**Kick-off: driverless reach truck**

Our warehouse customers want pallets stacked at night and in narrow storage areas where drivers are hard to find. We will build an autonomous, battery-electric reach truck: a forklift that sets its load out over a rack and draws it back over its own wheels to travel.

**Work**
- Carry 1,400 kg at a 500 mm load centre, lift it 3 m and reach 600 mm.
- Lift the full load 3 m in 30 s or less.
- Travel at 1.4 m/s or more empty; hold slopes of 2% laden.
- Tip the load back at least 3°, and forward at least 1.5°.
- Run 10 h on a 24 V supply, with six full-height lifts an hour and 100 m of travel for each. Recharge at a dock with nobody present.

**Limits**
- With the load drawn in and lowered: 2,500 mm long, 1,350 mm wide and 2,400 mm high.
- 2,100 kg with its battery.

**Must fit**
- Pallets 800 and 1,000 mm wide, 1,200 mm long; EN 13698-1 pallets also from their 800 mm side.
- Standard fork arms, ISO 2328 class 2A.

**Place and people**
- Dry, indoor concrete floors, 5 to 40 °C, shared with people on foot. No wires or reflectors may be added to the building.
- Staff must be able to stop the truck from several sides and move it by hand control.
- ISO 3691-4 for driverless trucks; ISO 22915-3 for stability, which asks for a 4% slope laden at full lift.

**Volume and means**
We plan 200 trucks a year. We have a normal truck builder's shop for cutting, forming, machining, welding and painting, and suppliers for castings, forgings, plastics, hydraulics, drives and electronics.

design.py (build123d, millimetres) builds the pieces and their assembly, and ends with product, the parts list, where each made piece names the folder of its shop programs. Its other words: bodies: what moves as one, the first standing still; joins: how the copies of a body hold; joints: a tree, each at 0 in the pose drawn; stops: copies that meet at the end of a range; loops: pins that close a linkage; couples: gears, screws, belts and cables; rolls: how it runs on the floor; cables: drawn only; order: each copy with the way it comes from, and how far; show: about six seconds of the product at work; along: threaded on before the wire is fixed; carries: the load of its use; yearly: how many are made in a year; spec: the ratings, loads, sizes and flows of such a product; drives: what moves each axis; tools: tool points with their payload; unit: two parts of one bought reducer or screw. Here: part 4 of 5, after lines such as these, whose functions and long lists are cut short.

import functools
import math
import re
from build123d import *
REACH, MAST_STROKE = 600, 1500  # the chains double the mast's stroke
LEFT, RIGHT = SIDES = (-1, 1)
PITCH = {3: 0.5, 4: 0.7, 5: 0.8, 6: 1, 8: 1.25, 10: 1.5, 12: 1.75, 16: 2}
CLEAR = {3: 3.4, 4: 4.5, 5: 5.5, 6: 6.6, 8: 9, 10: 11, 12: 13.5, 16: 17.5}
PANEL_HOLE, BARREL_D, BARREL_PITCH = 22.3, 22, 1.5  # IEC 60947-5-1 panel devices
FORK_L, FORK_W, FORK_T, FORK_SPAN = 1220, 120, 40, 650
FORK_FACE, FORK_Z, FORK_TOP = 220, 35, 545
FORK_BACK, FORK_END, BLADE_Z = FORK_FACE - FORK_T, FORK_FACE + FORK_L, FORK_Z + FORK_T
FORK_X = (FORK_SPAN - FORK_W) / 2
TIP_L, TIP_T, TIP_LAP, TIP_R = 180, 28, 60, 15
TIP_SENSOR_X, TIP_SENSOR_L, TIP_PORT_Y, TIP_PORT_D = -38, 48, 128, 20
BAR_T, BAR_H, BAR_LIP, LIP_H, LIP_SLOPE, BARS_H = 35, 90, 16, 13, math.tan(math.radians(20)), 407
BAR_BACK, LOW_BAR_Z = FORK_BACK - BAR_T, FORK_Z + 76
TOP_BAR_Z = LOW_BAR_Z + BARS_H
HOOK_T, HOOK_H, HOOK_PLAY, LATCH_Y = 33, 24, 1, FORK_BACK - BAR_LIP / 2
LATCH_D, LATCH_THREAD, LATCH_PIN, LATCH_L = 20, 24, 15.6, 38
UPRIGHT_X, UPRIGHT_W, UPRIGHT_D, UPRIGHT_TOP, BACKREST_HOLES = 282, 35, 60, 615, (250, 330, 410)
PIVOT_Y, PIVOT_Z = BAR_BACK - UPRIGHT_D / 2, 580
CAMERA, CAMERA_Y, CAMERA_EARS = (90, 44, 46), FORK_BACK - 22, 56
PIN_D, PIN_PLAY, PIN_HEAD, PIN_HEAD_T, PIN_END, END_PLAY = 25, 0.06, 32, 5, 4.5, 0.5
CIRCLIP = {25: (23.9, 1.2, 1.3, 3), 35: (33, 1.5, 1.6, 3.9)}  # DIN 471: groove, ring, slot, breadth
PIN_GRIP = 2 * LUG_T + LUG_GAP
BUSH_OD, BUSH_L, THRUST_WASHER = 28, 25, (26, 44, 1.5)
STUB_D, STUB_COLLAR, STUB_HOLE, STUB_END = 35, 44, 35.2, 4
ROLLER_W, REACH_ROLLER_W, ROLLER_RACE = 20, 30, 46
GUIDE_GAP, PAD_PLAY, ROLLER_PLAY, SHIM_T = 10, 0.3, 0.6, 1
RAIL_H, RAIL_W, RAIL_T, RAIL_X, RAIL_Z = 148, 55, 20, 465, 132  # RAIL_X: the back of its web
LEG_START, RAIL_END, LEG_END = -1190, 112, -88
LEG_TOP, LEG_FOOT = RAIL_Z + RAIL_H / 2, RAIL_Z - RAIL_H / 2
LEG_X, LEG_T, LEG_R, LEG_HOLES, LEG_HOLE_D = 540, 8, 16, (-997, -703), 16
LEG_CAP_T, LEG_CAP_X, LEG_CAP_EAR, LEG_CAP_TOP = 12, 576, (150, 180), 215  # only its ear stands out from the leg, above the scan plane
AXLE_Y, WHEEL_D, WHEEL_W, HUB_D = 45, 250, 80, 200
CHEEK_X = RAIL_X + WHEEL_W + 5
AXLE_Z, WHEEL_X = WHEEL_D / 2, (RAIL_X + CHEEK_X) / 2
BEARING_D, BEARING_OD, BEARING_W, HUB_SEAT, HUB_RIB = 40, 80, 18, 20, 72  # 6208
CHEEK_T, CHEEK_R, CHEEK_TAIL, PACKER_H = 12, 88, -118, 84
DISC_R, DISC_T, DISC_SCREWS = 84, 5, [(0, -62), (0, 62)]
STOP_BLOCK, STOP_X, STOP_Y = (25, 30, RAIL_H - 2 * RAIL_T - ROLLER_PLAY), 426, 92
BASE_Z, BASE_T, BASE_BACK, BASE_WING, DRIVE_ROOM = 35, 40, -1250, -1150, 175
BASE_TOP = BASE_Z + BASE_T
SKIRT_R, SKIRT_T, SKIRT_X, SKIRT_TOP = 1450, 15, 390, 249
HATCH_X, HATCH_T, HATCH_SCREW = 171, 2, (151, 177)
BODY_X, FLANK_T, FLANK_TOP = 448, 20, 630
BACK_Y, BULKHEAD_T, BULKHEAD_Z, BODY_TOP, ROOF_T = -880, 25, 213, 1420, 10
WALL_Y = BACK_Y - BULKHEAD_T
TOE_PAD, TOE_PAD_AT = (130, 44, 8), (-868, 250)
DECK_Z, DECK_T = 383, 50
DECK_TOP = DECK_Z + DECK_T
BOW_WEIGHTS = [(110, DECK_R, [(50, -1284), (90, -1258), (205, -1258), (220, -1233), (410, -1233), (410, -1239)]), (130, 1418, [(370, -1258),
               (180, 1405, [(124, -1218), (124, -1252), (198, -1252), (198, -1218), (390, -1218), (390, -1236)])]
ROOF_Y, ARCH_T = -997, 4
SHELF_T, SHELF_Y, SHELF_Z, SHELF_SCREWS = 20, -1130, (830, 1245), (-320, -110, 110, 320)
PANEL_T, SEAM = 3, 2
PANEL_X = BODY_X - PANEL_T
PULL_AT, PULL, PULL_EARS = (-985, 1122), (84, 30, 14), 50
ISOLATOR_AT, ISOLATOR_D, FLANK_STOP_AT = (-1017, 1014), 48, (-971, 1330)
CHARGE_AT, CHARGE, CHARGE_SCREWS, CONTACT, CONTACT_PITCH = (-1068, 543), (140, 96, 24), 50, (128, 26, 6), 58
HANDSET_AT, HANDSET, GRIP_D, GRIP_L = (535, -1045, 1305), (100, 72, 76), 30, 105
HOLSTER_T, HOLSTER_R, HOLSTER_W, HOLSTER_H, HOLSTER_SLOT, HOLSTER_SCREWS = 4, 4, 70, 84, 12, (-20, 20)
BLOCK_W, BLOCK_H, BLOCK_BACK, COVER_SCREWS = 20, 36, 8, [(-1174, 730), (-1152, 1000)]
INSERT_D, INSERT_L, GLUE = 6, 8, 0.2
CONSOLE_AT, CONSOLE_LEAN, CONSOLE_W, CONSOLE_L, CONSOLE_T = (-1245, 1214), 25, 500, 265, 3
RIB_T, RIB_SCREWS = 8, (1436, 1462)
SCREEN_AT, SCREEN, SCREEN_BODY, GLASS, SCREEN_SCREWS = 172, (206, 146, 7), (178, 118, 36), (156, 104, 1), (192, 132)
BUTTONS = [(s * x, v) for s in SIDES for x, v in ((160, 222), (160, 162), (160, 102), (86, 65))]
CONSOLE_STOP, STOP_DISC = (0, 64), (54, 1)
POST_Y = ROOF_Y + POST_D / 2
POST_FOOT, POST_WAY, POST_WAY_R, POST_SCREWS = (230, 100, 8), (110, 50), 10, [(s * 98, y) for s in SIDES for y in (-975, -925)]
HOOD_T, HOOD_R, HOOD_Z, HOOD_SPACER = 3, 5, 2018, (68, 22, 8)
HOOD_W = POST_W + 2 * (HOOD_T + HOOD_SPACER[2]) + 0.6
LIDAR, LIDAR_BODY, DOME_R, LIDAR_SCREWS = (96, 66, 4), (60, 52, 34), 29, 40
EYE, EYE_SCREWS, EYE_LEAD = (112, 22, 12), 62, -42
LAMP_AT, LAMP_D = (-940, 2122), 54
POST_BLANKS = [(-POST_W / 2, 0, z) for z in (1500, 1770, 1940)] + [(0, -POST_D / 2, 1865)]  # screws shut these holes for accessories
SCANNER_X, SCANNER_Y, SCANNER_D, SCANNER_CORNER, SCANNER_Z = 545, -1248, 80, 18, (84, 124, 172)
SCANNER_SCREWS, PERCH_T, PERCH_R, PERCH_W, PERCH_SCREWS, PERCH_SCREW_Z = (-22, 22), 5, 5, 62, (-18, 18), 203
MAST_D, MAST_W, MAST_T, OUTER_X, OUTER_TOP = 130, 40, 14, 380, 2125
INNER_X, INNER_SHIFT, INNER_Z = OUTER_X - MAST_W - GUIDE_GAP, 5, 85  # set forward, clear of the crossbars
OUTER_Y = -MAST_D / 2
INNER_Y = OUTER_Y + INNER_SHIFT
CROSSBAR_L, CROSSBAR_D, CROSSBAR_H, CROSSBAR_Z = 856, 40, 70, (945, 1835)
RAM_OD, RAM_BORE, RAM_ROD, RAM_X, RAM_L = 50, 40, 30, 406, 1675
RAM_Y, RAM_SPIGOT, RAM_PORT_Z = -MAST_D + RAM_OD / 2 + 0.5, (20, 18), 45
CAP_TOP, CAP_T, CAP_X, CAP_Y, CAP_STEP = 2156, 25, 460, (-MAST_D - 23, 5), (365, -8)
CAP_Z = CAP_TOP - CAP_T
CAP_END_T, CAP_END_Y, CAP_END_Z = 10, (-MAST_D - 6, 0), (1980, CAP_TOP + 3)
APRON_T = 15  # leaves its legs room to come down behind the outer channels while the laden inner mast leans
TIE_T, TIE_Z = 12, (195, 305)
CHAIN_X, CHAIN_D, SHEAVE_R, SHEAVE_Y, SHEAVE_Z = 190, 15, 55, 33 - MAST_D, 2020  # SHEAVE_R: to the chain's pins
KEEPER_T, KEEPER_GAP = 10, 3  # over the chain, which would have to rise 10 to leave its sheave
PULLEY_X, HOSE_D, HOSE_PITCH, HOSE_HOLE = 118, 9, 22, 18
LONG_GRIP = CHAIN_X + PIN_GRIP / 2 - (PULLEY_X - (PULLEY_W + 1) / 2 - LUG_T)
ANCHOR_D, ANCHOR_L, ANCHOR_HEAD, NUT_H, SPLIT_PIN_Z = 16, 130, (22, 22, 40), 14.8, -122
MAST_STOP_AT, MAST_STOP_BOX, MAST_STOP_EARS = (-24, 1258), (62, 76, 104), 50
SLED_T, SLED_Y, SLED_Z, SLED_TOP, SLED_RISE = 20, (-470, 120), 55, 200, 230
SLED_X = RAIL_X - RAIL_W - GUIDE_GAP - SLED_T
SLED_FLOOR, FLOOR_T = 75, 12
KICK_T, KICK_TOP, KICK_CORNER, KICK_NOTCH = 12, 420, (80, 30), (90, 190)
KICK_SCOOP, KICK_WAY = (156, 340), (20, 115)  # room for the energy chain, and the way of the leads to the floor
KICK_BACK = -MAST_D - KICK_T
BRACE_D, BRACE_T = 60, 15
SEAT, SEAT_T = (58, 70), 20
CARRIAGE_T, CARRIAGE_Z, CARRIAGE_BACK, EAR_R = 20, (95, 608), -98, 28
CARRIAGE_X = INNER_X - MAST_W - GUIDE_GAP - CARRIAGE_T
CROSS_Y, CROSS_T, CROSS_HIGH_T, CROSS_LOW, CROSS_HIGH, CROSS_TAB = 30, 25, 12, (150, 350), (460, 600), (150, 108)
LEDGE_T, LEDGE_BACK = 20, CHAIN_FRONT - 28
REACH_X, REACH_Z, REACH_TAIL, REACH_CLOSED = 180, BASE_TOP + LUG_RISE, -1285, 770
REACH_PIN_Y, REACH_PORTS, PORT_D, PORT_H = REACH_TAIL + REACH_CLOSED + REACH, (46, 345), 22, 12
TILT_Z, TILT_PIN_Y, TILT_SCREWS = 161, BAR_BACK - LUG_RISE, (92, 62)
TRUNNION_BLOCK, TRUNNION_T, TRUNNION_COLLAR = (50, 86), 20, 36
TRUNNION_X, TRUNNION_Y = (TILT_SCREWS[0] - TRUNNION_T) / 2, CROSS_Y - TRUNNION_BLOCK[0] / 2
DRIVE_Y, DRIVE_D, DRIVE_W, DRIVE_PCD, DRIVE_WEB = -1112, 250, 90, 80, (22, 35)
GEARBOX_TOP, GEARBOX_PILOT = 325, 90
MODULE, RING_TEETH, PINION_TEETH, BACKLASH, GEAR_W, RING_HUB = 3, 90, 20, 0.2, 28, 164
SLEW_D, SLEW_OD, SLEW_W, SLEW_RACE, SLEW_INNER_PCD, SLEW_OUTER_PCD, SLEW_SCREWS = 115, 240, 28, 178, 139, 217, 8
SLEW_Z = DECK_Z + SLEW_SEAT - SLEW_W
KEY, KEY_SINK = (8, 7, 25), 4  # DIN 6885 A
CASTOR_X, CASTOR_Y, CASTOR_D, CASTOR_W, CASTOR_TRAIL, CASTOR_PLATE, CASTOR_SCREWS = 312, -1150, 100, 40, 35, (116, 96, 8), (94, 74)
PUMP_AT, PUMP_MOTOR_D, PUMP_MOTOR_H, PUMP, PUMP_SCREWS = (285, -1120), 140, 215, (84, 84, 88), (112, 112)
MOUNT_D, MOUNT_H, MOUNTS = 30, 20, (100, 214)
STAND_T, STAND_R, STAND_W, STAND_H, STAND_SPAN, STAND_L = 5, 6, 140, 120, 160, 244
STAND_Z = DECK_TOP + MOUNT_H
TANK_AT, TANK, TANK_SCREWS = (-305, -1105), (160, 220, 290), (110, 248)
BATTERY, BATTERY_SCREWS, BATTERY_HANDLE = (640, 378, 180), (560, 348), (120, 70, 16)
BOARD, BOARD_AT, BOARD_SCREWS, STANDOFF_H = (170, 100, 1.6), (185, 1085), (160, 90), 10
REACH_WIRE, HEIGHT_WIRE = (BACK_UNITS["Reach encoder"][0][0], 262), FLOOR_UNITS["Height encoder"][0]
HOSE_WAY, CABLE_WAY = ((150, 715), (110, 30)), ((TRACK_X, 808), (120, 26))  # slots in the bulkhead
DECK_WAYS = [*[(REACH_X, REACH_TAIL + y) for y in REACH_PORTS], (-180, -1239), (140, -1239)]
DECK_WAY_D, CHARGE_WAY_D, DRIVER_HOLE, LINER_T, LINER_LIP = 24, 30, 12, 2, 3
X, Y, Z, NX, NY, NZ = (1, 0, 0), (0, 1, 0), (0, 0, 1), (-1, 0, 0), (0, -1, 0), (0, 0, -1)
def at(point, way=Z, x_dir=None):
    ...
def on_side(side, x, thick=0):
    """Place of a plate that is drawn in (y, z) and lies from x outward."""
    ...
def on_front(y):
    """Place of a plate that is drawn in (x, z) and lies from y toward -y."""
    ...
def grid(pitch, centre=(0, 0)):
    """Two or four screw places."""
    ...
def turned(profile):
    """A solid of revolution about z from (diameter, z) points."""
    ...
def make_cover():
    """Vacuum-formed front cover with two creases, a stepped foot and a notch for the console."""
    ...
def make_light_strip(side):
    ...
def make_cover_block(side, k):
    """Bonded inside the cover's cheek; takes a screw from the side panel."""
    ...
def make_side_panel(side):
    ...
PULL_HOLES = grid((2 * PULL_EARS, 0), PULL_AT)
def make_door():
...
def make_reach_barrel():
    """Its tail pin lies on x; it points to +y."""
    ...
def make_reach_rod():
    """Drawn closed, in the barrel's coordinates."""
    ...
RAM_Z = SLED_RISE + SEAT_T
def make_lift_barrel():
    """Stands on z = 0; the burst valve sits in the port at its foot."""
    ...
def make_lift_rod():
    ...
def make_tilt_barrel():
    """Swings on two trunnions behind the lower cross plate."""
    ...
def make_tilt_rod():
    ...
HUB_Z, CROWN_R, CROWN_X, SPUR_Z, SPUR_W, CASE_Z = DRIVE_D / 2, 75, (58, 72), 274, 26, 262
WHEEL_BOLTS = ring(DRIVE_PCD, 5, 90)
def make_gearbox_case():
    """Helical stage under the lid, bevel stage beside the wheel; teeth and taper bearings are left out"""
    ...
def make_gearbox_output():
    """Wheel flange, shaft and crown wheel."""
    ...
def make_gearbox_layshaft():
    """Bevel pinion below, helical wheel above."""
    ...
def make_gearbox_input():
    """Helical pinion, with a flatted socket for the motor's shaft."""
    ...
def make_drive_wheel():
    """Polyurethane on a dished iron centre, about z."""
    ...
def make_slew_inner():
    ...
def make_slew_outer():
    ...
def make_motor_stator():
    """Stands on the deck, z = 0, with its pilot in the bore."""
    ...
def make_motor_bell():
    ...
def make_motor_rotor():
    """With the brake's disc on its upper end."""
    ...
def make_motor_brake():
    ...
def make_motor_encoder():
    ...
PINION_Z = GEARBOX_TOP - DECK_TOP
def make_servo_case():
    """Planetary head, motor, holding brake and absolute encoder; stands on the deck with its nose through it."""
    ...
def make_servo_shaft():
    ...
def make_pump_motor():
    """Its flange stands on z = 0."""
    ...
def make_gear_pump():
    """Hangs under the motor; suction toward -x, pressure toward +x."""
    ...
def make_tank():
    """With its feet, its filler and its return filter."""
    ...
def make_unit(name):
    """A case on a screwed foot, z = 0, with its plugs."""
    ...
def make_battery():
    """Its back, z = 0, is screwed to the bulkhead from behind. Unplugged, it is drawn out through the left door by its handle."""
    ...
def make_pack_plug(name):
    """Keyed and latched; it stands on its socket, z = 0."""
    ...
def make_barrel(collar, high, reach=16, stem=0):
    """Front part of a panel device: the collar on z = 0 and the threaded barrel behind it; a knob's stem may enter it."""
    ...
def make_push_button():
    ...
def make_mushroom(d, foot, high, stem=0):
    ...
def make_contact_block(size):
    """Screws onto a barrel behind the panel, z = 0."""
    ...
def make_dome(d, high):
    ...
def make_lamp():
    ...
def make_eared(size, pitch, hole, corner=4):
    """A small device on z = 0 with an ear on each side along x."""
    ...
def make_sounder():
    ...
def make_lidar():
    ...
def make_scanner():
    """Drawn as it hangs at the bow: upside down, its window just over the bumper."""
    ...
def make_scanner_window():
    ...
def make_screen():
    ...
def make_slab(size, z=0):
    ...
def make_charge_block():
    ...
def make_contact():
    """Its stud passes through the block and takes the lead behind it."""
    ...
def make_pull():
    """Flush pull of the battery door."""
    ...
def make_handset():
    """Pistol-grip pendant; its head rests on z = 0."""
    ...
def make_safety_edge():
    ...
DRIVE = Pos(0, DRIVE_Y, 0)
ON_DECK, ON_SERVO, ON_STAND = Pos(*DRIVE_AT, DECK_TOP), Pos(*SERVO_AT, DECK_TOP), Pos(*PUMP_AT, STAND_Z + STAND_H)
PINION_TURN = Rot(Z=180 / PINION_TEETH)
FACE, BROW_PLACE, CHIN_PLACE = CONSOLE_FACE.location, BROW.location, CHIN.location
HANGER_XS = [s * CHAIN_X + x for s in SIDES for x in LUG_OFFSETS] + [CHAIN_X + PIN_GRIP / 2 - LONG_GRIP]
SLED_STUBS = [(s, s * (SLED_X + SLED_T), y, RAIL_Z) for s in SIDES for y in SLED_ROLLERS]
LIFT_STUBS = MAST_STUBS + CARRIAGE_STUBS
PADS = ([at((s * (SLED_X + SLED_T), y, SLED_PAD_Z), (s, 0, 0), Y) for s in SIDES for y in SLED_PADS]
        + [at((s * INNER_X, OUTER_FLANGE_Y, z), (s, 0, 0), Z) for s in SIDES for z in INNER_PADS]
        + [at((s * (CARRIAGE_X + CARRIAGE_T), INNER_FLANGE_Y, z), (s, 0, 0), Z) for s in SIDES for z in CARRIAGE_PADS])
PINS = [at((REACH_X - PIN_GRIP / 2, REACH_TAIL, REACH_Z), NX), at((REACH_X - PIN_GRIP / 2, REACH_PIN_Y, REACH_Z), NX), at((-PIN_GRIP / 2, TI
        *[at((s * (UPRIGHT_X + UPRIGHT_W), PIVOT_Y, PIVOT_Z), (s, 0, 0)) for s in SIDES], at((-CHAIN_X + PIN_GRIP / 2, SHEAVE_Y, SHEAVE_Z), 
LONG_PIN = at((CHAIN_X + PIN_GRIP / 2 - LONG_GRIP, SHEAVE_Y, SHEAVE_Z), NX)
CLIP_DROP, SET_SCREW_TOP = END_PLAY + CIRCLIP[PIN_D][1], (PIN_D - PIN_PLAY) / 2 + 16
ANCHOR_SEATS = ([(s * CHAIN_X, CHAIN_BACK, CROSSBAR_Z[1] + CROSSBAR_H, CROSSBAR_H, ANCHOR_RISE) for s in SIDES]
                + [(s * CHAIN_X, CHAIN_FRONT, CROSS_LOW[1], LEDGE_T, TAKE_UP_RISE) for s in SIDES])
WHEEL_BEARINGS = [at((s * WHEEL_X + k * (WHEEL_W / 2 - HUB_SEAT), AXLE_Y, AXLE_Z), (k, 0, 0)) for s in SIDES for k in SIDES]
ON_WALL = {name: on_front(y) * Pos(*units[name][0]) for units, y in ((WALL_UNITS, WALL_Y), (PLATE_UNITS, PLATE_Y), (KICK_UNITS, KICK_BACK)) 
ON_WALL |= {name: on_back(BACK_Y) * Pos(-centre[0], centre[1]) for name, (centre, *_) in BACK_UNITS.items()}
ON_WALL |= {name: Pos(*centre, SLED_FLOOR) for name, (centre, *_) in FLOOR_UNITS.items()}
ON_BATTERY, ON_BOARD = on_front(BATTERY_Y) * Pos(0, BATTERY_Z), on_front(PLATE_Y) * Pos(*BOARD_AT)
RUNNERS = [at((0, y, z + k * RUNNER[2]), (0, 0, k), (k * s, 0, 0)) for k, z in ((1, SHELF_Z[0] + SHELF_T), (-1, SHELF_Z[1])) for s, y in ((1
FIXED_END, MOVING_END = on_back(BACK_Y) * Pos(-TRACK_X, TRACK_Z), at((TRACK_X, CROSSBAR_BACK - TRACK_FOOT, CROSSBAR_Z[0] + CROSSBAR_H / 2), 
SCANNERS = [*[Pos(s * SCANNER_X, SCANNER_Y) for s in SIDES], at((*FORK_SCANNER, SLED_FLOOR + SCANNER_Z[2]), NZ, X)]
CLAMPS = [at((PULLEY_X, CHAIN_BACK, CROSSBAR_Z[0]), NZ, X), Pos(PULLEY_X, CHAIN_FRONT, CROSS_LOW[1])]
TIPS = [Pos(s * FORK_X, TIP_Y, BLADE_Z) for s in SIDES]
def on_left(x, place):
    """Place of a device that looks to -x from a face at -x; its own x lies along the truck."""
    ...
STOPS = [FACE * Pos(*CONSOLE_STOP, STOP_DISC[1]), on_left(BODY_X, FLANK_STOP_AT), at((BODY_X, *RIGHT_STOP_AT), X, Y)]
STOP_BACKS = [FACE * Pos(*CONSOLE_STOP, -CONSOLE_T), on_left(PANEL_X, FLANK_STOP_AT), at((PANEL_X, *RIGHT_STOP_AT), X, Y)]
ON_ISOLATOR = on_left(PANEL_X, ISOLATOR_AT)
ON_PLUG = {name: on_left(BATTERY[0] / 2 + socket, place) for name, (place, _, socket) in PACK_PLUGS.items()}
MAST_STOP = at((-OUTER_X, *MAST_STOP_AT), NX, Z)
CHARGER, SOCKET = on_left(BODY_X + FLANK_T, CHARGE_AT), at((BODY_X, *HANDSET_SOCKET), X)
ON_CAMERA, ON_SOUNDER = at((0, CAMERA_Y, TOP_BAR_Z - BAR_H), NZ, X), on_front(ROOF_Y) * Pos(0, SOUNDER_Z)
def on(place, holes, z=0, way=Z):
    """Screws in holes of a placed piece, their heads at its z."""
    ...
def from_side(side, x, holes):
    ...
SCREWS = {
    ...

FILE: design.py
    "Holster screw": ("ISO7380 M5x16", from_side(RIGHT, BODY_X + HOLSTER_T, HOLSTER_HOLES)),
    "Charge screw": ("ISO4762 M6x30", on(CHARGER, grid((2 * CHARGE_SCREWS, 0)), CHARGE[2] - 9)),
    "Bracket screw": ("ISO7380 M6x16", on(on_front(LEG_START - LEG_CAP_T - PERCH_T), [(s * SCANNER_X + x, PERCH_SCREW_Z) for s in SIDES for x in PERCH_SCREWS])),
    "Scanner screw": ("ISO7380 M5x12", on(Pos(), [(s * SCANNER_X + x, SCANNER_Y) for s in SIDES for x in SCANNER_SCREWS], SCANNER_Z[2] + PERCH_T)),
    "Fork scanner screw": ("ISO7380 M5x20", on(SCANNERS[2], [(x, 0) for x in SCANNER_SCREWS], SCANNER_Z[2] + FLOOR_T)),
    "Blanking screw": ("ISO7380 M5x8", [at((x, POST_Y + y, z), Vector(x, y)) for x, y, z in POST_BLANKS]),
    "Hatch screw": ("ISO7380 M8x16", [at(p + way * HATCH_T, way) for p, way in (on_bow(SKIRT_R, s * HATCH_SCREW[0], HATCH_SCREW[1]) for s in SIDES)]),
}


def copies(piece, places):
    return [place * piece for place in places]


def screws(name):
    return copies(make_screw(SCREWS[name][0]), SCREWS[name][1])


def on_stubs(stubs, z=0):
    return [at((x + s * z, y, height), (s, 0, 0)) for s, x, y, height in stubs]


if __name__ == "__main__":
    assembly = Compound(children=[
        Pos(Z=BASE_Z) * make_base_plate(),  # Base plate-1
        at((-RAIL_X, LEG_START, RAIL_Z), Y, Z) * make_rail(LEFT),  # Left rail-1
        at((RAIL_X, LEG_START, RAIL_Z), Y, NZ) * make_rail(RIGHT),  # Right rail-1
        *copies(make_leg_box(), [at((s * RAIL_X, LEG_START, RAIL_Z), Y, (0, 0, s)) for s in SIDES]),  # Leg box
        on_front(LEG_START) * make_leg_cap(LEFT),  # Left leg cap-1
        on_front(LEG_START) * make_leg_cap(RIGHT),  # Right leg cap-1
        Pos(0, AXLE_Y, AXLE_Z) * on_side(RIGHT, 0) * make_wheel_guard(LEFT),  # Left wheel guard-1
        Pos(0, AXLE_Y, AXLE_Z) * on_side(RIGHT, 0) * make_wheel_guard(RIGHT),  # Right wheel guard-1
        *copies(make_wheel_cheek(), [Pos(0, AXLE_Y, AXLE_Z) * on_side(s, CHEEK_X, CHEEK_T) for s in SIDES]),  # Wheel cheek
        *copies(make_cheek_packer(), [on_side(s, LEG_X, CHEEK_X - LEG_X) for s in SIDES]),  # Cheek packer
        on_side(LEFT, BODY_X, FLANK_T) * make_flank(LEFT),  # Left flank-1
        on_side(RIGHT, BODY_X) * make_flank(RIGHT),  # Right flank-1
        *copies(make_toe_pad(), [on_side(s, BODY_X + FLANK_T, TOE_PAD[2]) * Pos(*TOE_PAD_AT) for s in SIDES]),  # Toe pad
        on_front(BACK_Y) * make_bulkhead(),  # Bulkhead-1
        Pos(Z=DECK_Z) * make_deck(),  # Deck-1
        Pos() * make_skirt(),  # Skirt-1
        *copies(make_corner_plate(), [corner_place(s) for s in SIDES]),  # Corner plate
        Pos(Z=BODY_TOP - ROOF_T) * make_roof(),  # Roof-1
        on_front(ROOF_Y) * make_arch(),  # Arch-1
        *copies(make_lug(Y), [on_side(RIGHT, REACH_X + x) * Pos(y, BASE_TOP) for y in (REACH_TAIL, REACH_PIN_Y) for x in LUG_OFFSETS]),  # Reach lug
        Pos(Z=BULKHEAD_Z) * make_counterweight(LEFT),  # Left counterweight-1
        Pos(Z=BULKHEAD_Z) * make_counterweight(RIGHT),  # Right counterweight-1
        Pos(Z=DECK_Z - BOW_WEIGHTS[0][0]) * make_bow_weight(0),  # Lower bow weight-1
        Pos(Z=DECK_TOP) * make_bow_weight(1),  # Upper bow weight-1
        Pos(Z=DECK_TOP + BOW_WEIGHTS[1][0]) * make_bow_weight(2),  # Top bow weight-1
        *copies(make_rail_stop(), [Pos(s * STOP_X, STOP_Y, LEG_FOOT + RAIL_T) for s in SIDES]),  # Rail stop
        *copies(make_load_axle(), [at((s * RAIL_X, AXLE_Y, AXLE_Z), (s, 0, 0)) for s in SIDES]),  # Load axle
        *copies(make_wheel_spacer(), [at((s * RAIL_X, AXLE_Y, AXLE_Z), (s, 0, 0)) for s in SIDES]),  # Wheel spacer
        *copies(make_load_hub(), [at((s * WHEEL_X, AXLE_Y, AXLE_Z), X) for s in SIDES]),  # Load hub
        *copies(make_tyre(), [at((s * WHEEL_X, AXLE_Y, AXLE_Z), X) for s in SIDES]),  # Load tyre
        *copies(make_inner_ring(BEARING_D, 52, BEARING_W), WHEEL_BEARINGS),  # Wheel bearing inner ring
        *copies(make_outer_ring(52, BEARING_OD, BEARING_W), WHEEL_BEARINGS),  # Wheel bearing outer ring
        *copies(make_wheel_disc(), [Pos(0, AXLE_Y, AXLE_Z) * on_side(s, CHEEK_X + CHEEK_T, DISC_T) for s in SIDES]),  # Wheel disc
        *copies(make_castor_head(), [Pos(s * CASTOR_X, CASTOR_Y) for s in SIDES]),  # Castor head
        *copies(make_castor_fork(), [Pos(s * CASTOR_X, CASTOR_Y) for s in SIDES]),  # Castor fork
        *copies(make_castor_wheel(), [at((s * CASTOR_X, CASTOR_Y + CASTOR_TRAIL, CASTOR_D / 2), X) for s in SIDES]),  # Castor wheel
        DRIVE * make_gearbox_case(),  # Gearbox case-1
        DRIVE * make_gearbox_output(),  # Gearbox output-1
        DRIVE * make_gearbox_layshaft(),  # Gearbox layshaft-1
        DRIVE * make_gearbox_input(),  # Gearbox input-1
        DRIVE * Pos(Z=HUB_Z) * on_side(RIGHT, 0) * make_drive_wheel(),  # Drive wheel-1
        DRIVE * Pos(Z=GEARBOX_TOP) * make_ring_gear(),  # Ring gear-1
        DRIVE * Pos(Z=SLEW_Z) * make_slew_inner(),  # Slewing inner ring-1
        DRIVE * Pos(Z=SLEW_Z) * make_slew_outer(),  # Slewing outer ring-1
        ON_DECK * make_motor_stator(),  # Traction stator-1
        ON_DECK * make_motor_bell(),  # Traction end bell-1
        ON_DECK * make_motor_rotor(),  # Traction rotor-1
        ON_DECK * make_motor_brake(),  # Traction brake-1
        ON_DECK * make_motor_encoder(),  # Traction encoder-1
        ON_SERVO * make_servo_case(),  # Steering servo case-1
        ON_SERVO * PINION_TURN * make_servo_shaft(),  # Steering servo shaft-1
        ON_SERVO * PINION_TURN * Pos(Z=PINION_Z) * make_steering_pinion(),  # Steering pinion-1
        ON_SERVO * PINION_TURN * at((PIN_D / 2 - KEY_SINK, 0, PINION_Z + GEAR_W / 2), X, Z) * make_key(),  # Pinion key-1
        ON_SERVO * Pos(Z=PINION_Z - CIRCLIP[PIN_D][1]) * make_circlip(PIN_D),  # Pinion circlip-1
        *copies(make_lock_pin(), on(Pos(), LOCK_PINS, DECK_TOP)),  # Lock pin
        at((*DRIVE_AT, DECK_Z), X, NY) * make_gear_guard(),  # Gear guard-1
        *copies(make_liner((DECK_WAY_D, DECK_WAY_D), DECK_WAY_D / 2, DECK_T), on(Pos(), DECK_WAYS, DECK_TOP)),  # Deck grommet
        *copies(make_liner((CHARGE_WAY_D, CHARGE_WAY_D), CHARGE_WAY_D / 2, FLANK_T), [at((-BODY_X, *p), X) for p in CHARGE_LEADS]),  # Charge grommet
        on_front(WALL_Y) * Pos(*CABLE_WAY[0]) * make_liner(CABLE_WAY[1], CABLE_WAY[1][1] / 2, BULKHEAD_T),  # Bulkhead liner-1
        on_front(KICK_BACK) * Pos(*KICK_WAY) * make_liner((DECK_WAY_D, DECK_WAY_D), DECK_WAY_D / 2, KICK_T),  # Mast grommet-1
        at((0, POST_Y, BODY_TOP - ROOF_T), NZ, X) * make_liner(POST_WAY, POST_WAY_R, ROOF_T + POST_FOOT[2]),  # Roof liner-1
        Pos(*TANK_AT, DECK_TOP) * make_tank(),  # Oil tank-1
        *copies(make_rubber_mount(), on(Pos(), grid(MOUNTS, PUMP_AT), DECK_TOP)),  # Rubber mount
        Pos(*PUMP_AT, STAND_Z) * on_side(RIGHT, 0) * make_pump_stand(),  # Pump stand-1
        *copies(make_lock_nut(8), on(Pos(), grid(MOUNTS, PUMP_AT), STAND_Z + STAND_T)),  # Stand nut
        *copies(make_lock_nut(8), on(ON_STAND, grid(PUMP_SCREWS), -STAND_T, NZ)),  # Pump nut
        ON_STAND * make_pump_motor(),  # Pump motor-1
        ON_STAND * make_gear_pump(),  # Gear pump-1
        ON_WALL["Traction drive"] * make_unit("Traction drive"),  # Traction drive-1
        ON_WALL["Pump drive"] * make_unit("Pump drive"),  # Pump drive-1
        ON_WALL["Steering drive"] * make_unit("Steering drive"),  # Steering drive-1
        ON_WALL["Main contactor"] * make_unit("Main contactor"),  # Main contactor-1
        ON_WALL["Main fuse"] * make_unit("Main fuse"),  # Main fuse-1
        ON_WALL["Valve block"] * make_unit("Valve block"),  # Valve block-1
        ON_WALL["Minus bar"] * make_unit("Minus bar"),  # Minus bar-1
        ON_WALL["Controller"] * make_unit("Controller"),  # Controller-1
        ON_WALL["Converter"] * make_unit("Converter"),  # Converter-1
        ON_WALL["Network switch"] * make_unit("Network switch"),  # Network switch-1
        ON_WALL["Safety relay"] * make_unit("Safety relay"),  # Safety relay-1
        ON_WALL["Mast junction box"] * make_unit("Mast junction box"),  # Mast junction box-1
        ON_WALL["Lift tee"] * make_unit("Lift tee"),  # Lift tee-1
        ON_WALL["Height encoder"] * make_unit("Height encoder"),  # Height encoder-1
        ON_WALL["Reach encoder"] * make_unit("Reach encoder"),  # Reach encoder-1
        *copies(make_shelf(), [Pos(Z=z) for z in SHELF_Z]),  # Shelf
        *copies(make_runner(), RUNNERS),  # Battery runner
        ON_BATTERY * make_battery(),  # Battery-1
        ON_PLUG["Battery plug"] * make_pack_plug("Battery plug"),  # Battery plug-1
        ON_PLUG["Charge plug"] * make_pack_plug("Charge plug"),  # Charge plug-1
        FIXED_END * make_track_end(-1),  # Fixed chain end-1
        MOVING_END * make_track_end(1),  # Moving chain end-1
        on_front(SHELF_Y) * make_electrical_plate(),  # Electrical plate-1
        *copies(make_standoff(), on(ON_BOARD, grid(BOARD_SCREWS))),  # Standoff
        ON_BOARD * Pos(Z=STANDOFF_H) * make_output_board(),  # Output board-1
        Pos(REACH_X, REACH_TAIL, REACH_Z) * make_reach_barrel(),  # Reach barrel-1
        Pos(REACH_X, REACH_TAIL + REACH, REACH_Z) * make_reach_rod(),  # Reach rod-1
        *copies(make_sled_side(), [on_side(s, SLED_X, SLED_T) for s in SIDES]),  # Reach side plate
        Pos(Z=SLED_FLOOR - FLOOR_T) * make_sled_floor(),  # Reach floor-1
        on_front(-MAST_D) * make_kick_plate(),  # Kick plate-1
        Pos(0, KICK_BACK - BRACE_D / 2, BRACE_Z) * make_brace(),  # Brace-1
        *copies(make_cylinder_seat(), [at((s * RAM_X, RAM_Y, SLED_RISE + SEAT_T * (s < 0)), (0, 0, s), (s, 0, 0)) for s in SIDES]),  # Cylinder seat
        at((-OUTER_X, OUTER_Y, SLED_FLOOR), Z, NY) * make_outer_channel(LEFT),  # Left outer channel-1
        at((OUTER_X, OUTER_Y, SLED_FLOOR), Z, Y) * make_outer_channel(RIGHT),  # Right outer channel-1
        Pos(Z=CROSSBAR_Z[0]) * make_crossbar(False),  # Lower crossbar-1
        Pos(Z=CROSSBAR_Z[1]) * make_crossbar(True),  # Upper crossbar-1
        *copies(make_cylinder_strap(), [at((0, 0, z + CROSSBAR_H / 2), (0, 0, s), (s, 0, 0)) for s in SIDES for z in CROSSBAR_Z]),  # Cylinder strap
        *copies(make_lift_barrel(), [Pos(s * RAM_X, RAM_Y, RAM_Z) for s in SIDES]),  # Lift barrel
        *copies(make_lift_rod(), [Pos(s * RAM_X, RAM_Y, RAM_Z) for s in SIDES]),  # Lift rod
        at((-INNER_X, INNER_Y, INNER_Z), Z, NY) * make_inner_channel(LEFT),  # Left inner channel-1
        at((INNER_X, INNER_Y, INNER_Z), Z, Y) * make_inner_channel(RIGHT),  # Right inner channel-1
        on_front(INNER_SHIFT - MAST_D + TIE_T) * make_inner_tie(),  # Inner tie-1
        Pos(Z=CAP_Z) * make_cap_plate(),  # Cap plate-1
        *copies(make_cap_end(), [on_side(s, CAP_X, CAP_END_T) for s in SIDES]),  # Cap end
        on_front(CAP_Y[0] + APRON_T) * make_apron(),  # Apron-1
        *copies(make_hanger(), [on_side(RIGHT, x) * Pos(SHEAVE_Y, SHEAVE_Z) for x in HANGER_XS]),  # Hanger
        *copies(make_chain_keeper(), [Pos(s * CHAIN_X, SHEAVE_Y, SHEAVE_Z + SHEAVE_R + CHAIN_D / 2 + KEEPER_GAP) for s in SIDES]),  # Chain keeper
        *copies(make_sheave(), [at((s * CHAIN_X, SHEAVE_Y, SHEAVE_Z), X) for s in SIDES]),  # Sheave
        *copies(make_tube(PIN_D, BUSH_OD, BUSH_L), [at((s * CHAIN_X - BUSH_L / 2, SHEAVE_Y, SHEAVE_Z), X) for s in SIDES]),  # Sheave bush
        at((PULLEY_X, SHEAVE_Y, SHEAVE_Z), X) * make_hose_pulley(),  # Hose pulley-1
        *copies(make_chain_anchor(), [Pos(x, y, z + rise) for x, y, z, _, rise in ANCHOR_SEATS]),  # Chain anchor
        *copies(make_nut(ANCHOR_D, 24, NUT_H), [Pos(x, y, z - drop) for x, y, z, grip, _ in ANCHOR_SEATS for drop in (0, grip + NUT_H)]),  # Anchor nut
        *copies(make_split_pin_opened_pin(), [at((x, y - ANCHOR_D / 2, z + rise + SPLIT_PIN_Z), NY, X) for x, y, z, _, rise in ANCHOR_SEATS]),  # Split pin
        *copies(make_wire_eye(), [on_front(KICK_BACK) * Pos(*REACH_WIRE), at((*HEIGHT_WIRE, CROSS_LOW[1] - LEDGE_T), NZ, X)]),  # Wire eye
        *copies(make_hose_clamp(), CLAMPS),  # Hose clamp
        *copies(make_roller_stub(REACH_ROLLER_W, SLED_T), on_stubs(SLED_STUBS)),  # Reach stub
        *copies(make_roller_stub(ROLLER_W, MAST_T), on_stubs(LIFT_STUBS)),  # Roller stub
        *copies(make_inner_ring(STUB_D, ROLLER_RACE, REACH_ROLLER_W), on_stubs(SLED_STUBS, GUIDE_GAP)),  # Reach roller inner ring
        *copies(make_outer_ring(ROLLER_RACE, RAIL_H - 2 * RAIL_T - ROLLER_PLAY, REACH_ROLLER_W, 0.5), on_stubs(SLED_STUBS, GUIDE_GAP)),  # Reach roller
        *copies(make_inner_ring(STUB_D, ROLLER_RACE, ROLLER_W), on_stubs(LIFT_STUBS, GUIDE_GAP)),  # Mast roller inner ring
        *copies(make_outer_ring(ROLLER_RACE, MAST_D - 2 * MAST_T - ROLLER_PLAY, ROLLER_W, 0.5), on_stubs(LIFT_STUBS, GUIDE_GAP)),  # Mast roller
        *copies(make_circlip(STUB_D), on_stubs(SLED_STUBS, GUIDE_GAP + REACH_ROLLER_W) + on_stubs(LIFT_STUBS, GUIDE_GAP + ROLLER_W)),  # Roller circlip
        *copies(make_pad_shim(), PADS),  # Pad shim
        *copies(make_side_pad(), [pad * Pos(Z=SHIM_T) for pad in PADS]),  # Side pad
        *copies(make_clevis_pin(PIN_GRIP), PINS),  # Clevis pin
        LONG_PIN * make_clevis_pin(LONG_GRIP),  # Long clevis pin-1
        *copies(make_circlip(PIN_D), [p * Pos(Z=-grip - CLIP_DROP) for p, grip in [*[(p, PIN_GRIP) for p in PINS], (LONG_PIN, LONG_GRIP)]]),  # Pin circlip
        *copies(make_carriage_side(), [on_side(s, CARRIAGE_X, CARRIAGE_T) for s in SIDES]),  # Carriage side
        on_front(CROSS_Y + CROSS_T) * make_lower_cross_plate(),  # Lower cross plate-1

        on_front(CROSS_Y + CROSS_T) * make_upper_cross_plate(),  # Upper cross plate-1
        Pos(Z=CROSS_LOW[1] - LEDGE_T) * make_anchor_ledge(),  # Anchor ledge-1
        *copies(make_tube(PIN_D, BUSH_OD, CARRIAGE_T), [p for s in SIDES for p in from_side(s, CARRIAGE_X, [(PIVOT_Y, PIVOT_Z)])]),  # Pivot bush
        *copies(make_tube(*THRUST_WASHER), [p for s in SIDES for p in from_side(s, CARRIAGE_X + CARRIAGE_T, [(PIVOT_Y, PIVOT_Z)])]),  # Thrust washer
        *copies(make_trunnion_block(), [on_side(s, TRUNNION_X, TRUNNION_T) * Pos(TRUNNION_Y, TILT_Z) for s in SIDES]),  # Trunnion block
        *copies(make_tube(PIN_D, BUSH_OD, TRUNNION_T), [p for s in SIDES for p in from_side(s, TRUNNION_X, [(TRUNNION_Y, TILT_Z)])]),  # Trunnion bush
        Pos(Z=TILT_Z) * make_tilt_barrel(),  # Tilt barrel-1
        Pos(Z=TILT_Z) * make_tilt_rod(),  # Tilt rod-1
        Pos(0, FORK_BACK, TOP_BAR_Z) * make_fork_bar(True),  # Upper fork bar-1
        at((0, FORK_BACK, LOW_BAR_Z), NZ, NX) * make_fork_bar(False),  # Lower fork bar-1
        *copies(make_upright(), [Pos(s * (UPRIGHT_X + UPRIGHT_W / 2), PIVOT_Y, LOW_BAR_Z + LIP_H) for s in SIDES]),  # Upright
        Pos(Z=UPRIGHT_TOP) * make_head_plate(),  # Head plate-1
        *copies(make_lug(X), [at((x, BAR_BACK, TILT_Z), X, Z) for x in LUG_OFFSETS]),  # Tilt lug
        *copies(make_fork(), [on_side(RIGHT, s * FORK_X - FORK_W / 2) for s in SIDES]),  # Fork
        *copies(make_fork_latch(), on(Pos(), [(s * FORK_X, LATCH_Y) for s in SIDES], FORK_TOP)),  # Fork latch
        *copies(make_fork_tip(), TIPS),  # Fork tip
        *copies(make_tip_sensor(), [tip * at((TIP_SENSOR_X, TIP_L - 2, -TIP_T / 2), NY) for tip in TIPS]),  # Tip sensor
        ON_CAMERA * make_eared(CAMERA, CAMERA_EARS, CLEAR[5]),  # Pallet camera-1
        MAST_STOP * make_eared((MAST_STOP_BOX[1], MAST_STOP_BOX[0], MAST_STOP_BOX[2]), MAST_STOP_EARS, CLEAR[5]),  # Mast stop box-1
        MAST_STOP * Pos(Z=MAST_STOP_BOX[2]) * turned([(0, 0), (STOP_DISC[0], 0), (STOP_DISC[0] - 6, 10), (0, 10)]),  # Mast stop collar-1
        MAST_STOP * Pos(Z=MAST_STOP_BOX[2]) * make_mushroom(40, 10, 44),  # Mast stop head-1
        Pos() * make_cover(),  # Cover-1
        Pos() * make_light_strip(LEFT),  # Left light strip-1
        Pos() * make_light_strip(RIGHT),  # Right light strip-1
        Pos() * make_cover_block(LEFT, 0),  # Left lower block-1
        Pos() * make_cover_block(LEFT, 1),  # Left upper block-1
        Pos() * make_cover_block(RIGHT, 0),  # Right lower block-1
        Pos() * make_cover_block(RIGHT, 1),  # Right upper block-1
        *copies(make_tube(5, INSERT_D, INSERT_L, -INSERT_L), [p for s in SIDES for p in from_side(s, PANEL_X, COVER_SCREWS)]),  # Insert
        on_side(LEFT, PANEL_X, PANEL_T) * make_side_panel(LEFT),  # Left panel-1
        on_side(RIGHT, PANEL_X) * make_side_panel(RIGHT),  # Right panel-1
        on_side(LEFT, PANEL_X, PANEL_T) * make_door(),  # Door-1
        on_left(BODY_X, PULL_AT) * make_pull(),  # Door pull-1
        *copies(make_lock_nut(4), [at((-PANEL_X, *hole), X) for hole in PULL_HOLES]),  # Pull nut
        ON_ISOLATOR * make_barrel(ISOLATOR_D, 30 + PANEL_T, stem=12),  # Isolator barrel-1
        ON_ISOLATOR * make_mushroom(ISOLATOR_D, 30 + PANEL_T, 66 + PANEL_T, stem=12),  # Isolator knob-1
        ON_ISOLATOR * make_contact_block((70, 70, PANEL_X - 8 - BATTERY[0] / 2)),  # Isolator contacts-1
        *copies(make_barrel(30, 11), STOPS),  # Stop barrel
        *copies(make_mushroom(42, 11, 36), STOPS),  # Stop head
        *copies(make_contact_block((30, 38, 34)), STOP_BACKS),  # Stop contacts
        FACE * Pos(*CONSOLE_STOP) * make_tube(PANEL_HOLE, *STOP_DISC),  # Stop legend-1
        on_side(RIGHT, 0) * make_console(),  # Console-1
        *copies(make_console_rib(), [on_side(s, CONSOLE_W / 2 - RIB_T, RIB_T) for s in SIDES]),  # Console rib
        FACE * make_bezel(),  # Bezel-1
        FACE * Pos(0, SCREEN_AT) * make_screen(),  # Screen-1
        FACE * Pos(0, SCREEN_AT) * make_slab(GLASS, SCREEN[2] - GLASS[2]),  # Screen glass-1
        *copies(make_push_button(), on(FACE, BUTTONS)),  # Push button
        *copies(make_nut(BARREL_D, 26, 4, -4), on(FACE, BUTTONS, -CONSOLE_T)),  # Button nut
        CHARGER * make_charge_block(),  # Charge block-1
        CHARGER * Pos(0, CONTACT_PITCH / 2, CHARGE[2]) * make_contact(),  # Plus contact-1
        CHARGER * Pos(0, -CONTACT_PITCH / 2, CHARGE[2]) * make_contact(),  # Minus contact-1
        on_front(HANDSET_AT[1]) * Pos(BODY_X, HANDSET_AT[2]) * make_holster(),  # Holster-1
        *copies(make_lock_nut(5), [at((PANEL_X, *hole), NX) for hole in HOLSTER_HOLES]),  # Holster nut
        Pos(*HANDSET_AT) * make_handset(),  # Handset-1
        SOCKET * make_barrel(28, 14),  # Handset socket-1
        SOCKET * make_nut(BARREL_D, 26, 4, -4 - PANEL_T),  # Socket nut-1
        Pos() * make_hatch(),  # Hatch-1
        Pos() * make_safety_edge(),  # Safety edge-1
        *copies(make_scanner_bracket(), [on_side(RIGHT, s * SCANNER_X) for s in SIDES]),  # Scanner bracket
        *copies(make_scanner(), SCANNERS),  # Scanner
        *copies(make_scanner_window(), SCANNERS),  # Scanner window
        Pos(Z=BODY_TOP) * make_post_foot(),  # Post foot-1
        Pos(0, POST_Y, POST_Z) * make_post(),  # Post-1
        Plane.YZ.location * make_hood(),  # Hood-1
        on_side(LEFT, HOOD_W / 2 - HOOD_T, HOOD_T) * make_hood_cheek(LEFT),  # Left hood cheek-1
        on_side(RIGHT, HOOD_W / 2 - HOOD_T, HOOD_T) * make_hood_cheek(RIGHT),  # Right hood cheek-1
        *[on_side(s, HOOD_W / 2 - HOOD_T - HOOD_SPACER[2], HOOD_SPACER[2]) * make_hood_spacer() for s in SIDES],  # Hood spacer
        BROW_PLACE * make_lidar(),  # Lidar-1
        BROW_PLACE * Pos(Z=LIDAR[2]) * make_dome(2 * DOME_R, DOME_R + 2),  # Lidar dome-1
        CHIN_PLACE * make_eared(EYE, EYE_SCREWS, CLEAR[3]),  # Depth camera-1
        on_left(HOOD_W / 2, LAMP_AT) * make_lamp(),  # Green lamp-1
        on_left(HOOD_W / 2 - HOOD_T, LAMP_AT) * make_nut(BARREL_D, 26, 4, -4),  # Lamp nut-1
        ON_SOUNDER * make_sounder(),  # Sounder-1
        *screws("Weight bolt"),  # Weight bolt
        *screws("Bow bolt"),  # Bow bolt
        *screws("Top weight bolt"),  # Top weight bolt
        *screws("Castor screw"),  # Castor screw
        *screws("Disc screw"),  # Disc screw
        *screws("Rail stop screw"),  # Rail stop screw
        *screws("Wheel bolt"),  # Wheel bolt
        *screws("Gear bolt"),  # Gear bolt
        *screws("Slewing bolt"),  # Slewing bolt
        *screws("Guard screw"),  # Guard screw
        *screws("Motor screw"),  # Motor screw
        *screws("Servo screw"),  # Servo screw
        *screws("Tank screw"),  # Tank screw
        *screws("Pump screw"),  # Pump screw
        *screws("Valve block screw"),  # Valve block screw
        *screws("Drive screw"),  # Drive screw
        *screws("Switchgear screw"),  # Switchgear screw
        *screws("Shelf screw"),  # Shelf screw
        *screws("Battery screw"),  # Battery screw
        *screws("Runner screw"),  # Runner screw
        *screws("Fixed end screw"),  # Fixed end screw
        *screws("Moving end screw"),  # Moving end screw
        *screws("Plate screw"),  # Plate screw
        *screws("Controller screw"),  # Controller screw
        *screws("Module screw"),  # Module screw
        *screws("Board screw"),  # Board screw
        *screws("Pad screw"),  # Pad screw
        *screws("Clamp screw"),  # Clamp screw
        *screws("Strap screw"),  # Strap screw
        *screws("Seat screw"),  # Seat screw
        *screws("Rod bolt"),  # Rod bolt
        *screws("Hanger set screw"),  # Hanger set screw
        *screws("Lug set screw"),  # Lug set screw
        *screws("Pivot set screw"),  # Pivot set screw
        *screws("Tilt set screw"),  # Tilt set screw
        *screws("Tee screw"),  # Tee screw
        *screws("Junction screw"),  # Junction screw
        *screws("Encoder screw"),  # Encoder screw
        *screws("Stop box screw"),  # Stop box screw
        *screws("Tilt screw"),  # Tilt screw
        *screws("Tip screw"),  # Tip screw
        *screws("Sensor set screw"),  # Sensor set screw
        *screws("Camera screw"),  # Camera screw
        *screws("Post screw"),  # Post screw
        *screws("Hood screw"),  # Hood screw
        *screws("Lidar screw"),  # Lidar screw
        *screws("Depth camera screw"),  # Depth camera screw
        *screws("Sounder screw"),  # Sounder screw
        *screws("Bezel screw"),  # Bezel screw
        *screws("Screen screw"),  # Screen screw
        *screws("Rib screw"),  # Rib screw
        *screws("Panel screw"),  # Panel screw
        *screws("Door screw"),  # Door screw
        *screws("Cover screw"),  # Cover screw
        *screws("Pull screw"),  # Pull screw
        *screws("Holster screw"),  # Holster screw
        *screws("Charge screw"),  # Charge screw
        *screws("Bracket screw"),  # Bracket screw
        *screws("Scanner screw"),  # Scanner screw
        *screws("Fork scanner screw"),  # Fork scanner screw
        *screws("Blanking screw"),  # Blanking screw
        *screws("Hatch screw"),  # Hatch screw
    ])


# ================================================================ the product
def of(name, *numbers):
    return [f"{name}-{n}" for n in numbers or (1,)]


def every(name, count):
    return of(name, *range(1, count + 1))


def one_each(*names):
    return [f"{name}-1" for name in names]


def both(*names):
    return [copy for name in names for copy in every(name, 2)]


def handed(*names):
    return [f"{hand} {name}-1" for name in names for hand in ("Left", "Right")]


def screws_of(*names):
    return [copy for name in names for copy in every(name, len(SCREWS[name][1]))]


def made(material, finish, *names):
    return {name: {"folder": name.lower().replace(" ", "_"), "material": material, "finish": finish} for name in names}


def bought(sold_as, material, finish, grams, *threads):
    return {"bought": sold_as, "material": material, "finish": finish, "grams": grams} | ({"threads": list(threads)} if threads else {})


def thread(male, d, point, way, length, pitch=None):
    return {"male": male, "d": d, "pitch": pitch or PITCH[d], "from": list(point), "to": list(Vector(point) + Vector(way) * length)}


def barrel_thread(male, start=0, length=16):
    return thread(male, BARREL_D, (0, 0, start), NZ, length, BARREL_PITCH)


S355, S235, ALLOY = "structural steel S355", "mild steel S235", "alloy steel 42CrMo4"
DARK, SILVER, YELLOW, BLACK, RED, BRIGHT = "#2b2c2e paint", "#c9ccd1 paint", "#f2b705 plastic", "black plastic", "#d0281e plastic", "bright steel"
GEARBOX = "helical-bevel drive gearbox 24:1 for a 250 mm wheel, 2000 kg"
TRACTION = "traction motor 24 V 2.5 kW 3000 rpm with 32 N m spring-applied brake and encoder"
SERVO = "servo motor 24 V 400 W 3000 rpm with 50:1 planetary gearbox, holding brake and absolute encoder"
SLEWING, CASTOR = "sealed four-point slewing bearing 115 x 240 x 28", "sprung swivel castor, top plate 116 x 96, 100 x 40 polyurethane, 300 kg, preload set by a screw to 200 N, 5 mm of travel to its stop"
REACH_CYLINDER = "hydraulic cylinder 50/30 x 600, eye ends for 25 mm pins, cushioned, 180 bar"
LIFT_CYLINDER = "single-acting hydraulic cylinder 40/30 x 1500 with burst valve, 180 bar"
TILT_CYLINDER = "hydraulic cylinder 50/30 x 44, 25 mm trunnions, bushed eye for a 25 mm pin, 180 bar"
PUMP_UNIT = "pump motor 24 V 3 kW 2500 rpm with gear pump 3.7 cm3/rev"
WHEEL_BEARING, REACH_ROLLER, MAST_ROLLER = "sealed ball bearing 6208-2RS, 40 x 80 x 18", "mast roller bearing 35 x 107.4 x 30, sealed", "mast roller bearing 35 x 101.4 x 20, sealed"
STOP_BUTTON, STOP_STATION = "emergency stop operator 22 mm, 42 mm head, twist release", "emergency stop station, 40 mm head, 2 NC"
ISOLATOR, LASER_SCANNER = "push-off operator of a battery disconnect switch 48 V 400 A", "safety laser scanner 24 V 4 W, 275 degrees"
NAVIGATOR, DISPLAY, CHARGE_PLATE = "3D navigation lidar 24 V 7 W", "7 inch touch screen 24 V 6 W", "charging contact plate 2 poles 100 A"
LIGHT_STRIP, CIRCLIP_25 = "flexible LED light strip 24 V 3 W", "shaft circlip DIN 471 25 x 1.2, groove 23.9 x 1.3"
LOAD_WHEEL = "polyurethane wheel 250 x 80 on cast iron, seats for two 6208 bearings, 1800 kg rolling, 2700 kg standing"
PACK = "LiFePO4 battery 24 V 210 Ah with fuse, protection, thermistors, handle, 400 A disconnect, DIN 320 A connector and a switched charge port with its plug"
SHORT_BUSH = "wrapped composite bush 25 x 28 x 20"
COVER_BLOCKS = [f"{hand} {level} block" for hand in ("Left", "Right") for level in ("lower", "upper")]

PIECES = {
    **made(S355, DARK, "Base plate", "Left rail", "Right rail", "Leg box", "Left leg cap", "Right leg cap", "Left wheel guard", "Right wheel guard", "Wheel cheek",
           "Left flank", "Right flank", "Toe pad", "Bulkhead", "Deck", "Skirt", "Corner plate", "Roof", "Arch", "Reach lug", "Rail stop", "Reach side plate", "Reach floor",
           "Kick plate", "Brace", "Cylinder seat", "Left outer channel", "Right outer channel", "Lower crossbar", "Upper crossbar", "Left inner channel",
           "Right inner channel", "Inner tie", "Cap plate", "Cap end", "Apron", "Hanger", "Reach stub", "Roller stub", "Carriage side", "Lower cross plate", "Upper cross plate",
           "Anchor ledge", "Upper fork bar", "Lower fork bar", "Upright", "Head plate", "Tilt lug", "Fork tip", "Cheek packer", "Chain keeper", "Trunnion block"),
    **made(S235, DARK, "Left counterweight", "Right counterweight", "Wheel disc", "Pump stand", "Shelf", "Cylinder strap", "Left panel", "Right panel",
           "Door", "Console", "Console rib", "Hatch", "Scanner bracket", "Post foot", "Post", "Hood", "Left hood cheek", "Right hood cheek", "Hood spacer",
           "Lower bow weight", "Upper bow weight", "Top bow weight", "Gear guard"),
    **made(S235, "#f2b705 paint", "Holster"),
    **made(ALLOY, "blackened steel", "Load axle", "Clevis pin", "Long clevis pin", "Lock pin", "Ring gear", "Steering pinion", "Sheave"),
    **made("steel C45", "blackened steel", "Wheel spacer"),
    **made("stainless steel 304", "stainless steel", "Pad shim"),
    **made("acetal (POM)", BLACK, "Hose pulley", "Side pad", "Battery runner"),
    **made("aluminium 5052-H32", "aluminium", "Electrical plate"),
    **made("ABS", SILVER, "Cover"),
    **made("ABS", BLACK, "Bezel"),
    **made("PA12", "#26272a plastic", *COVER_BLOCKS),
    **made("FR4", "green", "Output board"),
    **{name: {"bought": size} for name, (size, _) in SCREWS.items()},
    "Anchor nut": {"bought": "ISO4032 M16"},
    **{name: {"bought": f"ISO10511 M{d}"} for name, d in (("Stand nut", 8), ("Pump nut", 8), ("Holster nut", 5), ("Pull nut", 4))},
    "Insert": {"bought": "INSERT M5x8"},
    "Fork": bought("forged fork arm ISO 2328 class 2A, 120 x 40, proof-tested to ISO 2330, with lead groove and lap for a sensor tip", ALLOY, DARK, 57500,
                   thread(False, LATCH_D, (LATCH_Y, FORK_TOP, FORK_W / 2), NY, LATCH_THREAD + 1, 1.5)),
    "Fork latch": bought("spring-loaded fork locking pin, M20 x 1.5, for a 16 mm slot", "steel", "zinc steel", 120, thread(True, LATCH_D, (0, 0, 0), NZ, LATCH_THREAD, 1.5)),
    "Load hub": bought(LOAD_WHEEL, "cast iron", "black paint", 8600),
    "Load tyre": bought(LOAD_WHEEL, "polyurethane", "#e0b01a plastic", 1700),
    "Wheel bearing inner ring": bought(WHEEL_BEARING, "bearing steel", BRIGHT, 150),
    "Wheel bearing outer ring": bought(WHEEL_BEARING, "bearing steel", BRIGHT, 220),
    "Reach roller inner ring": bought(REACH_ROLLER, "bearing steel", BRIGHT, 200),
    "Reach roller": bought(REACH_ROLLER, "bearing steel", BRIGHT, 1550),
    "Mast roller inner ring": bought(MAST_ROLLER, "bearing steel", BRIGHT, 150),
    "Mast roller": bought(MAST_ROLLER, "bearing steel", BRIGHT, 850),
    "Castor head": bought(CASTOR, "steel", "zinc steel", 2400),
    "Castor fork": bought(CASTOR, "steel", "zinc steel", 1200),
    "Castor wheel": bought(CASTOR, "polyurethane on iron", "#e0b01a plastic", 900),
    "Gearbox case": bought(GEARBOX, "cast iron", "#3a3d42 paint", 19000, *[thread(False, 10, (x, y, GEARBOX_TOP), NZ, 19) for x, y in SLEW_INNER]),
    "Gearbox output": bought(GEARBOX, "steel", BRIGHT, 3400, *[thread(False, 12, (DRIVE_WEB[1], y, HUB_Z + z), X, 12) for y, z in WHEEL_BOLTS]),
    "Gearbox layshaft": bought(GEARBOX, "steel", BRIGHT, 3400),
    "Gearbox input": bought(GEARBOX, "steel", BRIGHT, 400),
    "Drive wheel": bought("drive wheel 250 x 90, polyurethane on iron, 5 holes on 80, 1800 kg", "polyurethane on iron", "#e0b01a plastic", 10400),
    "Slewing inner ring": bought(SLEWING, "bearing steel", BRIGHT, 3000),
    "Slewing outer ring": bought(SLEWING, "bearing steel", BRIGHT, 4000, *[thread(False, 10, (x, y, SLEW_W), NZ, SLEW_W - 1) for x, y in SLEW_OUTER]),
    "Traction stator": bought(TRACTION, "steel", "black paint", 15000),
    "Traction end bell": bought(TRACTION, "aluminium", "aluminium", 2200),
    "Traction rotor": bought(TRACTION, "steel", BRIGHT, 8000),
    "Traction brake": bought(TRACTION, "steel", "zinc steel", 5200),
    "Traction encoder": bought(TRACTION, "aluminium", BLACK, 200),
    "Steering servo case": bought(SERVO, "aluminium", "black paint", 5100),
    "Steering servo shaft": bought(SERVO, "steel", BRIGHT, 1100),
    "Pinion key": bought("parallel key DIN6885 A 8 x 7 x 25, steel C45", "steel C45", BRIGHT, 10),
    "Pinion circlip": bought(CIRCLIP_25, "spring steel", "blackened steel", 2),
    "Pin circlip": bought(CIRCLIP_25, "spring steel", "blackened steel", 2),
    "Roller circlip": bought("shaft circlip DIN 471 35 x 1.5, groove 33 x 1.6", "spring steel", "blackened steel", 4),
    "Sheave bush": bought("wrapped composite bush 25 x 28 x 25", "steel", "tin-plated steel", 23),
    "Pivot bush": bought(SHORT_BUSH, "steel", "tin-plated steel", 19),
    "Trunnion bush": bought(SHORT_BUSH, "steel", "tin-plated steel", 19),
    "Thrust washer": bought("composite thrust washer 26 x 44 x 1.5", "steel", "tin-plated steel", 11),
    "Chain anchor": bought("leaf chain anchor M16, pinned to its BL534 lift chain, 113 pitches to a pair", "steel", "blackened steel", 330, thread(True, ANCHOR_D, (0, 0, 0), NZ, ANCHOR_L)),
    "Split pin": bought("opened split pin ISO1234 4 x 25, in 16 mm pin, zinc-plated steel", "mild steel", "zinc steel", 2.9) | {"set": True},  # its legs are bent after fitting
    "Fixed chain end": bought("energy chain 116 x 20 inside, radius 50, 900 long, with its fixed end bracket and strain relief", "PA6", BLACK, 1500),
    "Moving chain end": bought("moving end bracket with strain relief, for an energy chain 116 x 20 inside", "PA6", BLACK, 300),
    "Wire eye": bought("draw-wire eye M6", "steel", "zinc steel", 25, thread(True, 6, (0, 0, 0), NZ, 10)),
    "Reach barrel": bought(REACH_CYLINDER, "steel", DARK, 6000),
    "Reach rod": bought(REACH_CYLINDER, "steel, hard chromed", "chrome", 4500),
    "Lift barrel": bought(LIFT_CYLINDER, "steel", DARK, 10500),
    "Lift rod": bought(LIFT_CYLINDER, "steel, hard chromed", "chrome", 10300, thread(False, 12, (0, 0, CAP_Z - RAM_Z), NZ, 28)),
    "Tilt barrel": bought(TILT_CYLINDER, "steel", DARK, 2600),
    "Tilt rod": bought(TILT_CYLINDER, "steel, hard chromed", "chrome", 1300),
    "Oil tank": bought("hydraulic tank 10 l with filler and return filter, filled with grade 46 oil", "steel", "#3a3d42 paint", 13000),
    "Rubber mount": bought("rubber buffer mount 30 x 20 M8, two studs 20 mm", "steel and rubber", "black", 48,
                           thread(True, 8, (0, 0, 0), NZ, 20), thread(True, 8, (0, 0, MOUNT_H), Z, 20)),
    "Hose clamp": bought("three-line clamp for 6, 9 and 9 mm", "PP", BLACK, 45),
    "Deck grommet": bought("rubber sleeve grommet 24 x 20 x 50", "rubber EPDM", "black rubber", 9),
    "Charge grommet": bought("rubber sleeve grommet 30 x 26 x 20", "rubber EPDM", "black rubber", 5),
    "Mast grommet": bought("rubber sleeve grommet 24 x 20 x 12", "rubber EPDM", "black rubber", 3),
    **{name: bought("rubber edge strip 2 mm, cut to length", "rubber EPDM", "black rubber", 20) for name in ("Bulkhead liner", "Roof liner")},
    "Pump motor": bought(PUMP_UNIT, "steel", "black paint", 17000),
    "Gear pump": bought(PUMP_UNIT, "aluminium", "aluminium", 2000),
    "Valve block": bought("hydraulic valve block 24 V: lift, proportional lowering, reach and tilt, each with load-holding valves, relief at 170 bar, "
                          "two-channel pressure sensor in the lift line", "aluminium", "aluminium", 5000),
    "Lift tee": bought("hydraulic tee block G3/8, 250 bar", "steel", "zinc steel", 450),
    "Battery": bought(PACK, "steel", "#30343a paint", 65000, *[thread(False, 8, (x, y, 0), Z, 20) for x, y in grid(BATTERY_SCREWS)]),
    "Battery plug": bought(PACK, "PA6", "grey plastic", 650),
    "Charge plug": bought(PACK, "PA6", "grey plastic", 200),
    "Traction drive": bought("traction motor controller 24 V 350 A, CAN, key input with precharge, safe torque off", "aluminium", BLACK, 1900),
    "Pump drive": bought("pump motor controller 24 V 250 A, CAN, key input with precharge, safe torque off, current-controlled valve output", "aluminium", BLACK, 1700),
    "Steering drive": bought("servo drive 24 V 50 A, CAN, soft start, safe torque off, brake output", "aluminium", BLACK, 600),
    "Main contactor": bought("main contactor 24 V 400 A continuous, with mirror contact and two 200 A fused outlets", "plastic", BLACK, 1300),
    "Minus bar": bought("covered busbar 400 A, 5 studs", "plastic", BLACK, 500),
    "Main fuse": bought("covered fuse box, 300 A slow main fuse, 60 A steering, 15 A control and 10 A key fuse", "plastic", BLACK, 300),
    "Controller": bought("forklift safety controller 24 V 20 W, PL d", "aluminium", "#4a4f57 paint", 1800),
    "Safety relay": bought("safety relay 24 V PL e, two force-guided channels in series, feedback loop, 5 instant and 1 delayed contact 6 A, with varistors", "PA6", YELLOW, 400),
    "Converter": bought("isolated DC converter 24 V to 24 V 200 W", "aluminium", "aluminium", 550),
    "Network switch": bought("Ethernet switch and radio 24 V 8 W, five ports, PoE", "aluminium", "#4a4f57 paint", 350),
    "Mast junction box": bought("sensor distribution box 24 V, 4 x M12", "plastic", BLACK, 150),
    "Height encoder": bought("draw-wire encoder 24 V, 4 m, CAN", "aluminium", BLACK, 750),
    "Reach encoder": bought("draw-wire encoder 24 V, 1 m, CAN", "aluminium", BLACK, 500),
    "Standoff": bought("brass spacer M3 x 10, male and female", "brass", "brass", 2,
                       thread(True, 3, (0, 0, 0), NZ, 6), thread(False, 3, (0, 0, STANDOFF_H), NZ, 7)),
    "Tip sensor": bought("photoelectric sensor 24 V, smooth 12 mm barrel", "stainless steel", BLACK, 20),
    "Pallet camera": bought("3D pallet camera, PoE 6 W, with inclinometer and two sensor inputs", "aluminium", BLACK, 300),
    "Depth camera": bought("obstacle depth camera 24 V 3 W", "aluminium", BLACK, 90),
    "Lidar": bought(NAVIGATOR, "aluminium", BLACK, 230),
    "Lidar dome": bought(NAVIGATOR, "PC", "#16305e plastic", 35),
    "Scanner": bought(LASER_SCANNER, "aluminium", BLACK, 480, *[thread(False, 5, (x, 0, SCANNER_Z[2]), NZ, 10) for x in SCANNER_SCREWS]),
    "Scanner window": bought(LASER_SCANNER, "PC", "#151518 plastic", 120),
    "Safety edge": bought("rubber safety edge 25 x 45, 24 V, 8k2", "rubber EPDM", "black rubber", 1300),
    "Screen": bought(DISPLAY, "ABS", "#3c3e42 plastic", 600, *[thread(False, 4, (x, y, 0), Z, SCREEN[2] - 1) for x, y in grid(SCREEN_SCREWS)]),
    "Screen glass": bought(DISPLAY, "glass", "#1d2026 plastic", 40),
    "Push button": bought("lit push button 22 mm, 24 V", "stainless steel", "stainless steel", 35, barrel_thread(True)),
    "Button nut": bought("panel nut M22 x 1.5", "brass", "nickel", 5, barrel_thread(False, 0, 4)),
    "Socket nut": bought("panel nut M22 x 1.5", "brass", "nickel", 5, barrel_thread(False, -PANEL_T, 4)),
    "Lamp nut": bought("panel nut M22 x 1.5", "brass", "nickel", 5, barrel_thread(False, 0, 4)),
    "Stop barrel": bought(STOP_BUTTON, "PA6", BLACK, 14, barrel_thread(True)),
    "Stop head": bought(STOP_BUTTON, "PA6", RED, 14),
    "Stop contacts": bought("contact block with fixing ring, 2 NC, 24 V 6 A", "PA6", "grey plastic", 32, barrel_thread(False)),
    "Stop legend": bought("yellow legend disc for a 22 mm stop button", "PVC", YELLOW, 3),
    "Mast stop box": bought(STOP_STATION, "PC", BLACK, 220),
    "Mast stop collar": bought(STOP_STATION, "PC", YELLOW, 15),
    "Mast stop head": bought(STOP_STATION, "PA6", RED, 14),
    "Isolator barrel": bought(ISOLATOR, "PA6", BLACK, 40, barrel_thread(True)),
    "Isolator knob": bought(ISOLATOR, "PA6", RED, 30),
    "Isolator contacts": bought(PACK, "PA6", BLACK, 900, barrel_thread(False)),
    "Charge block": bought(CHARGE_PLATE, "PA6", BLACK, 380),
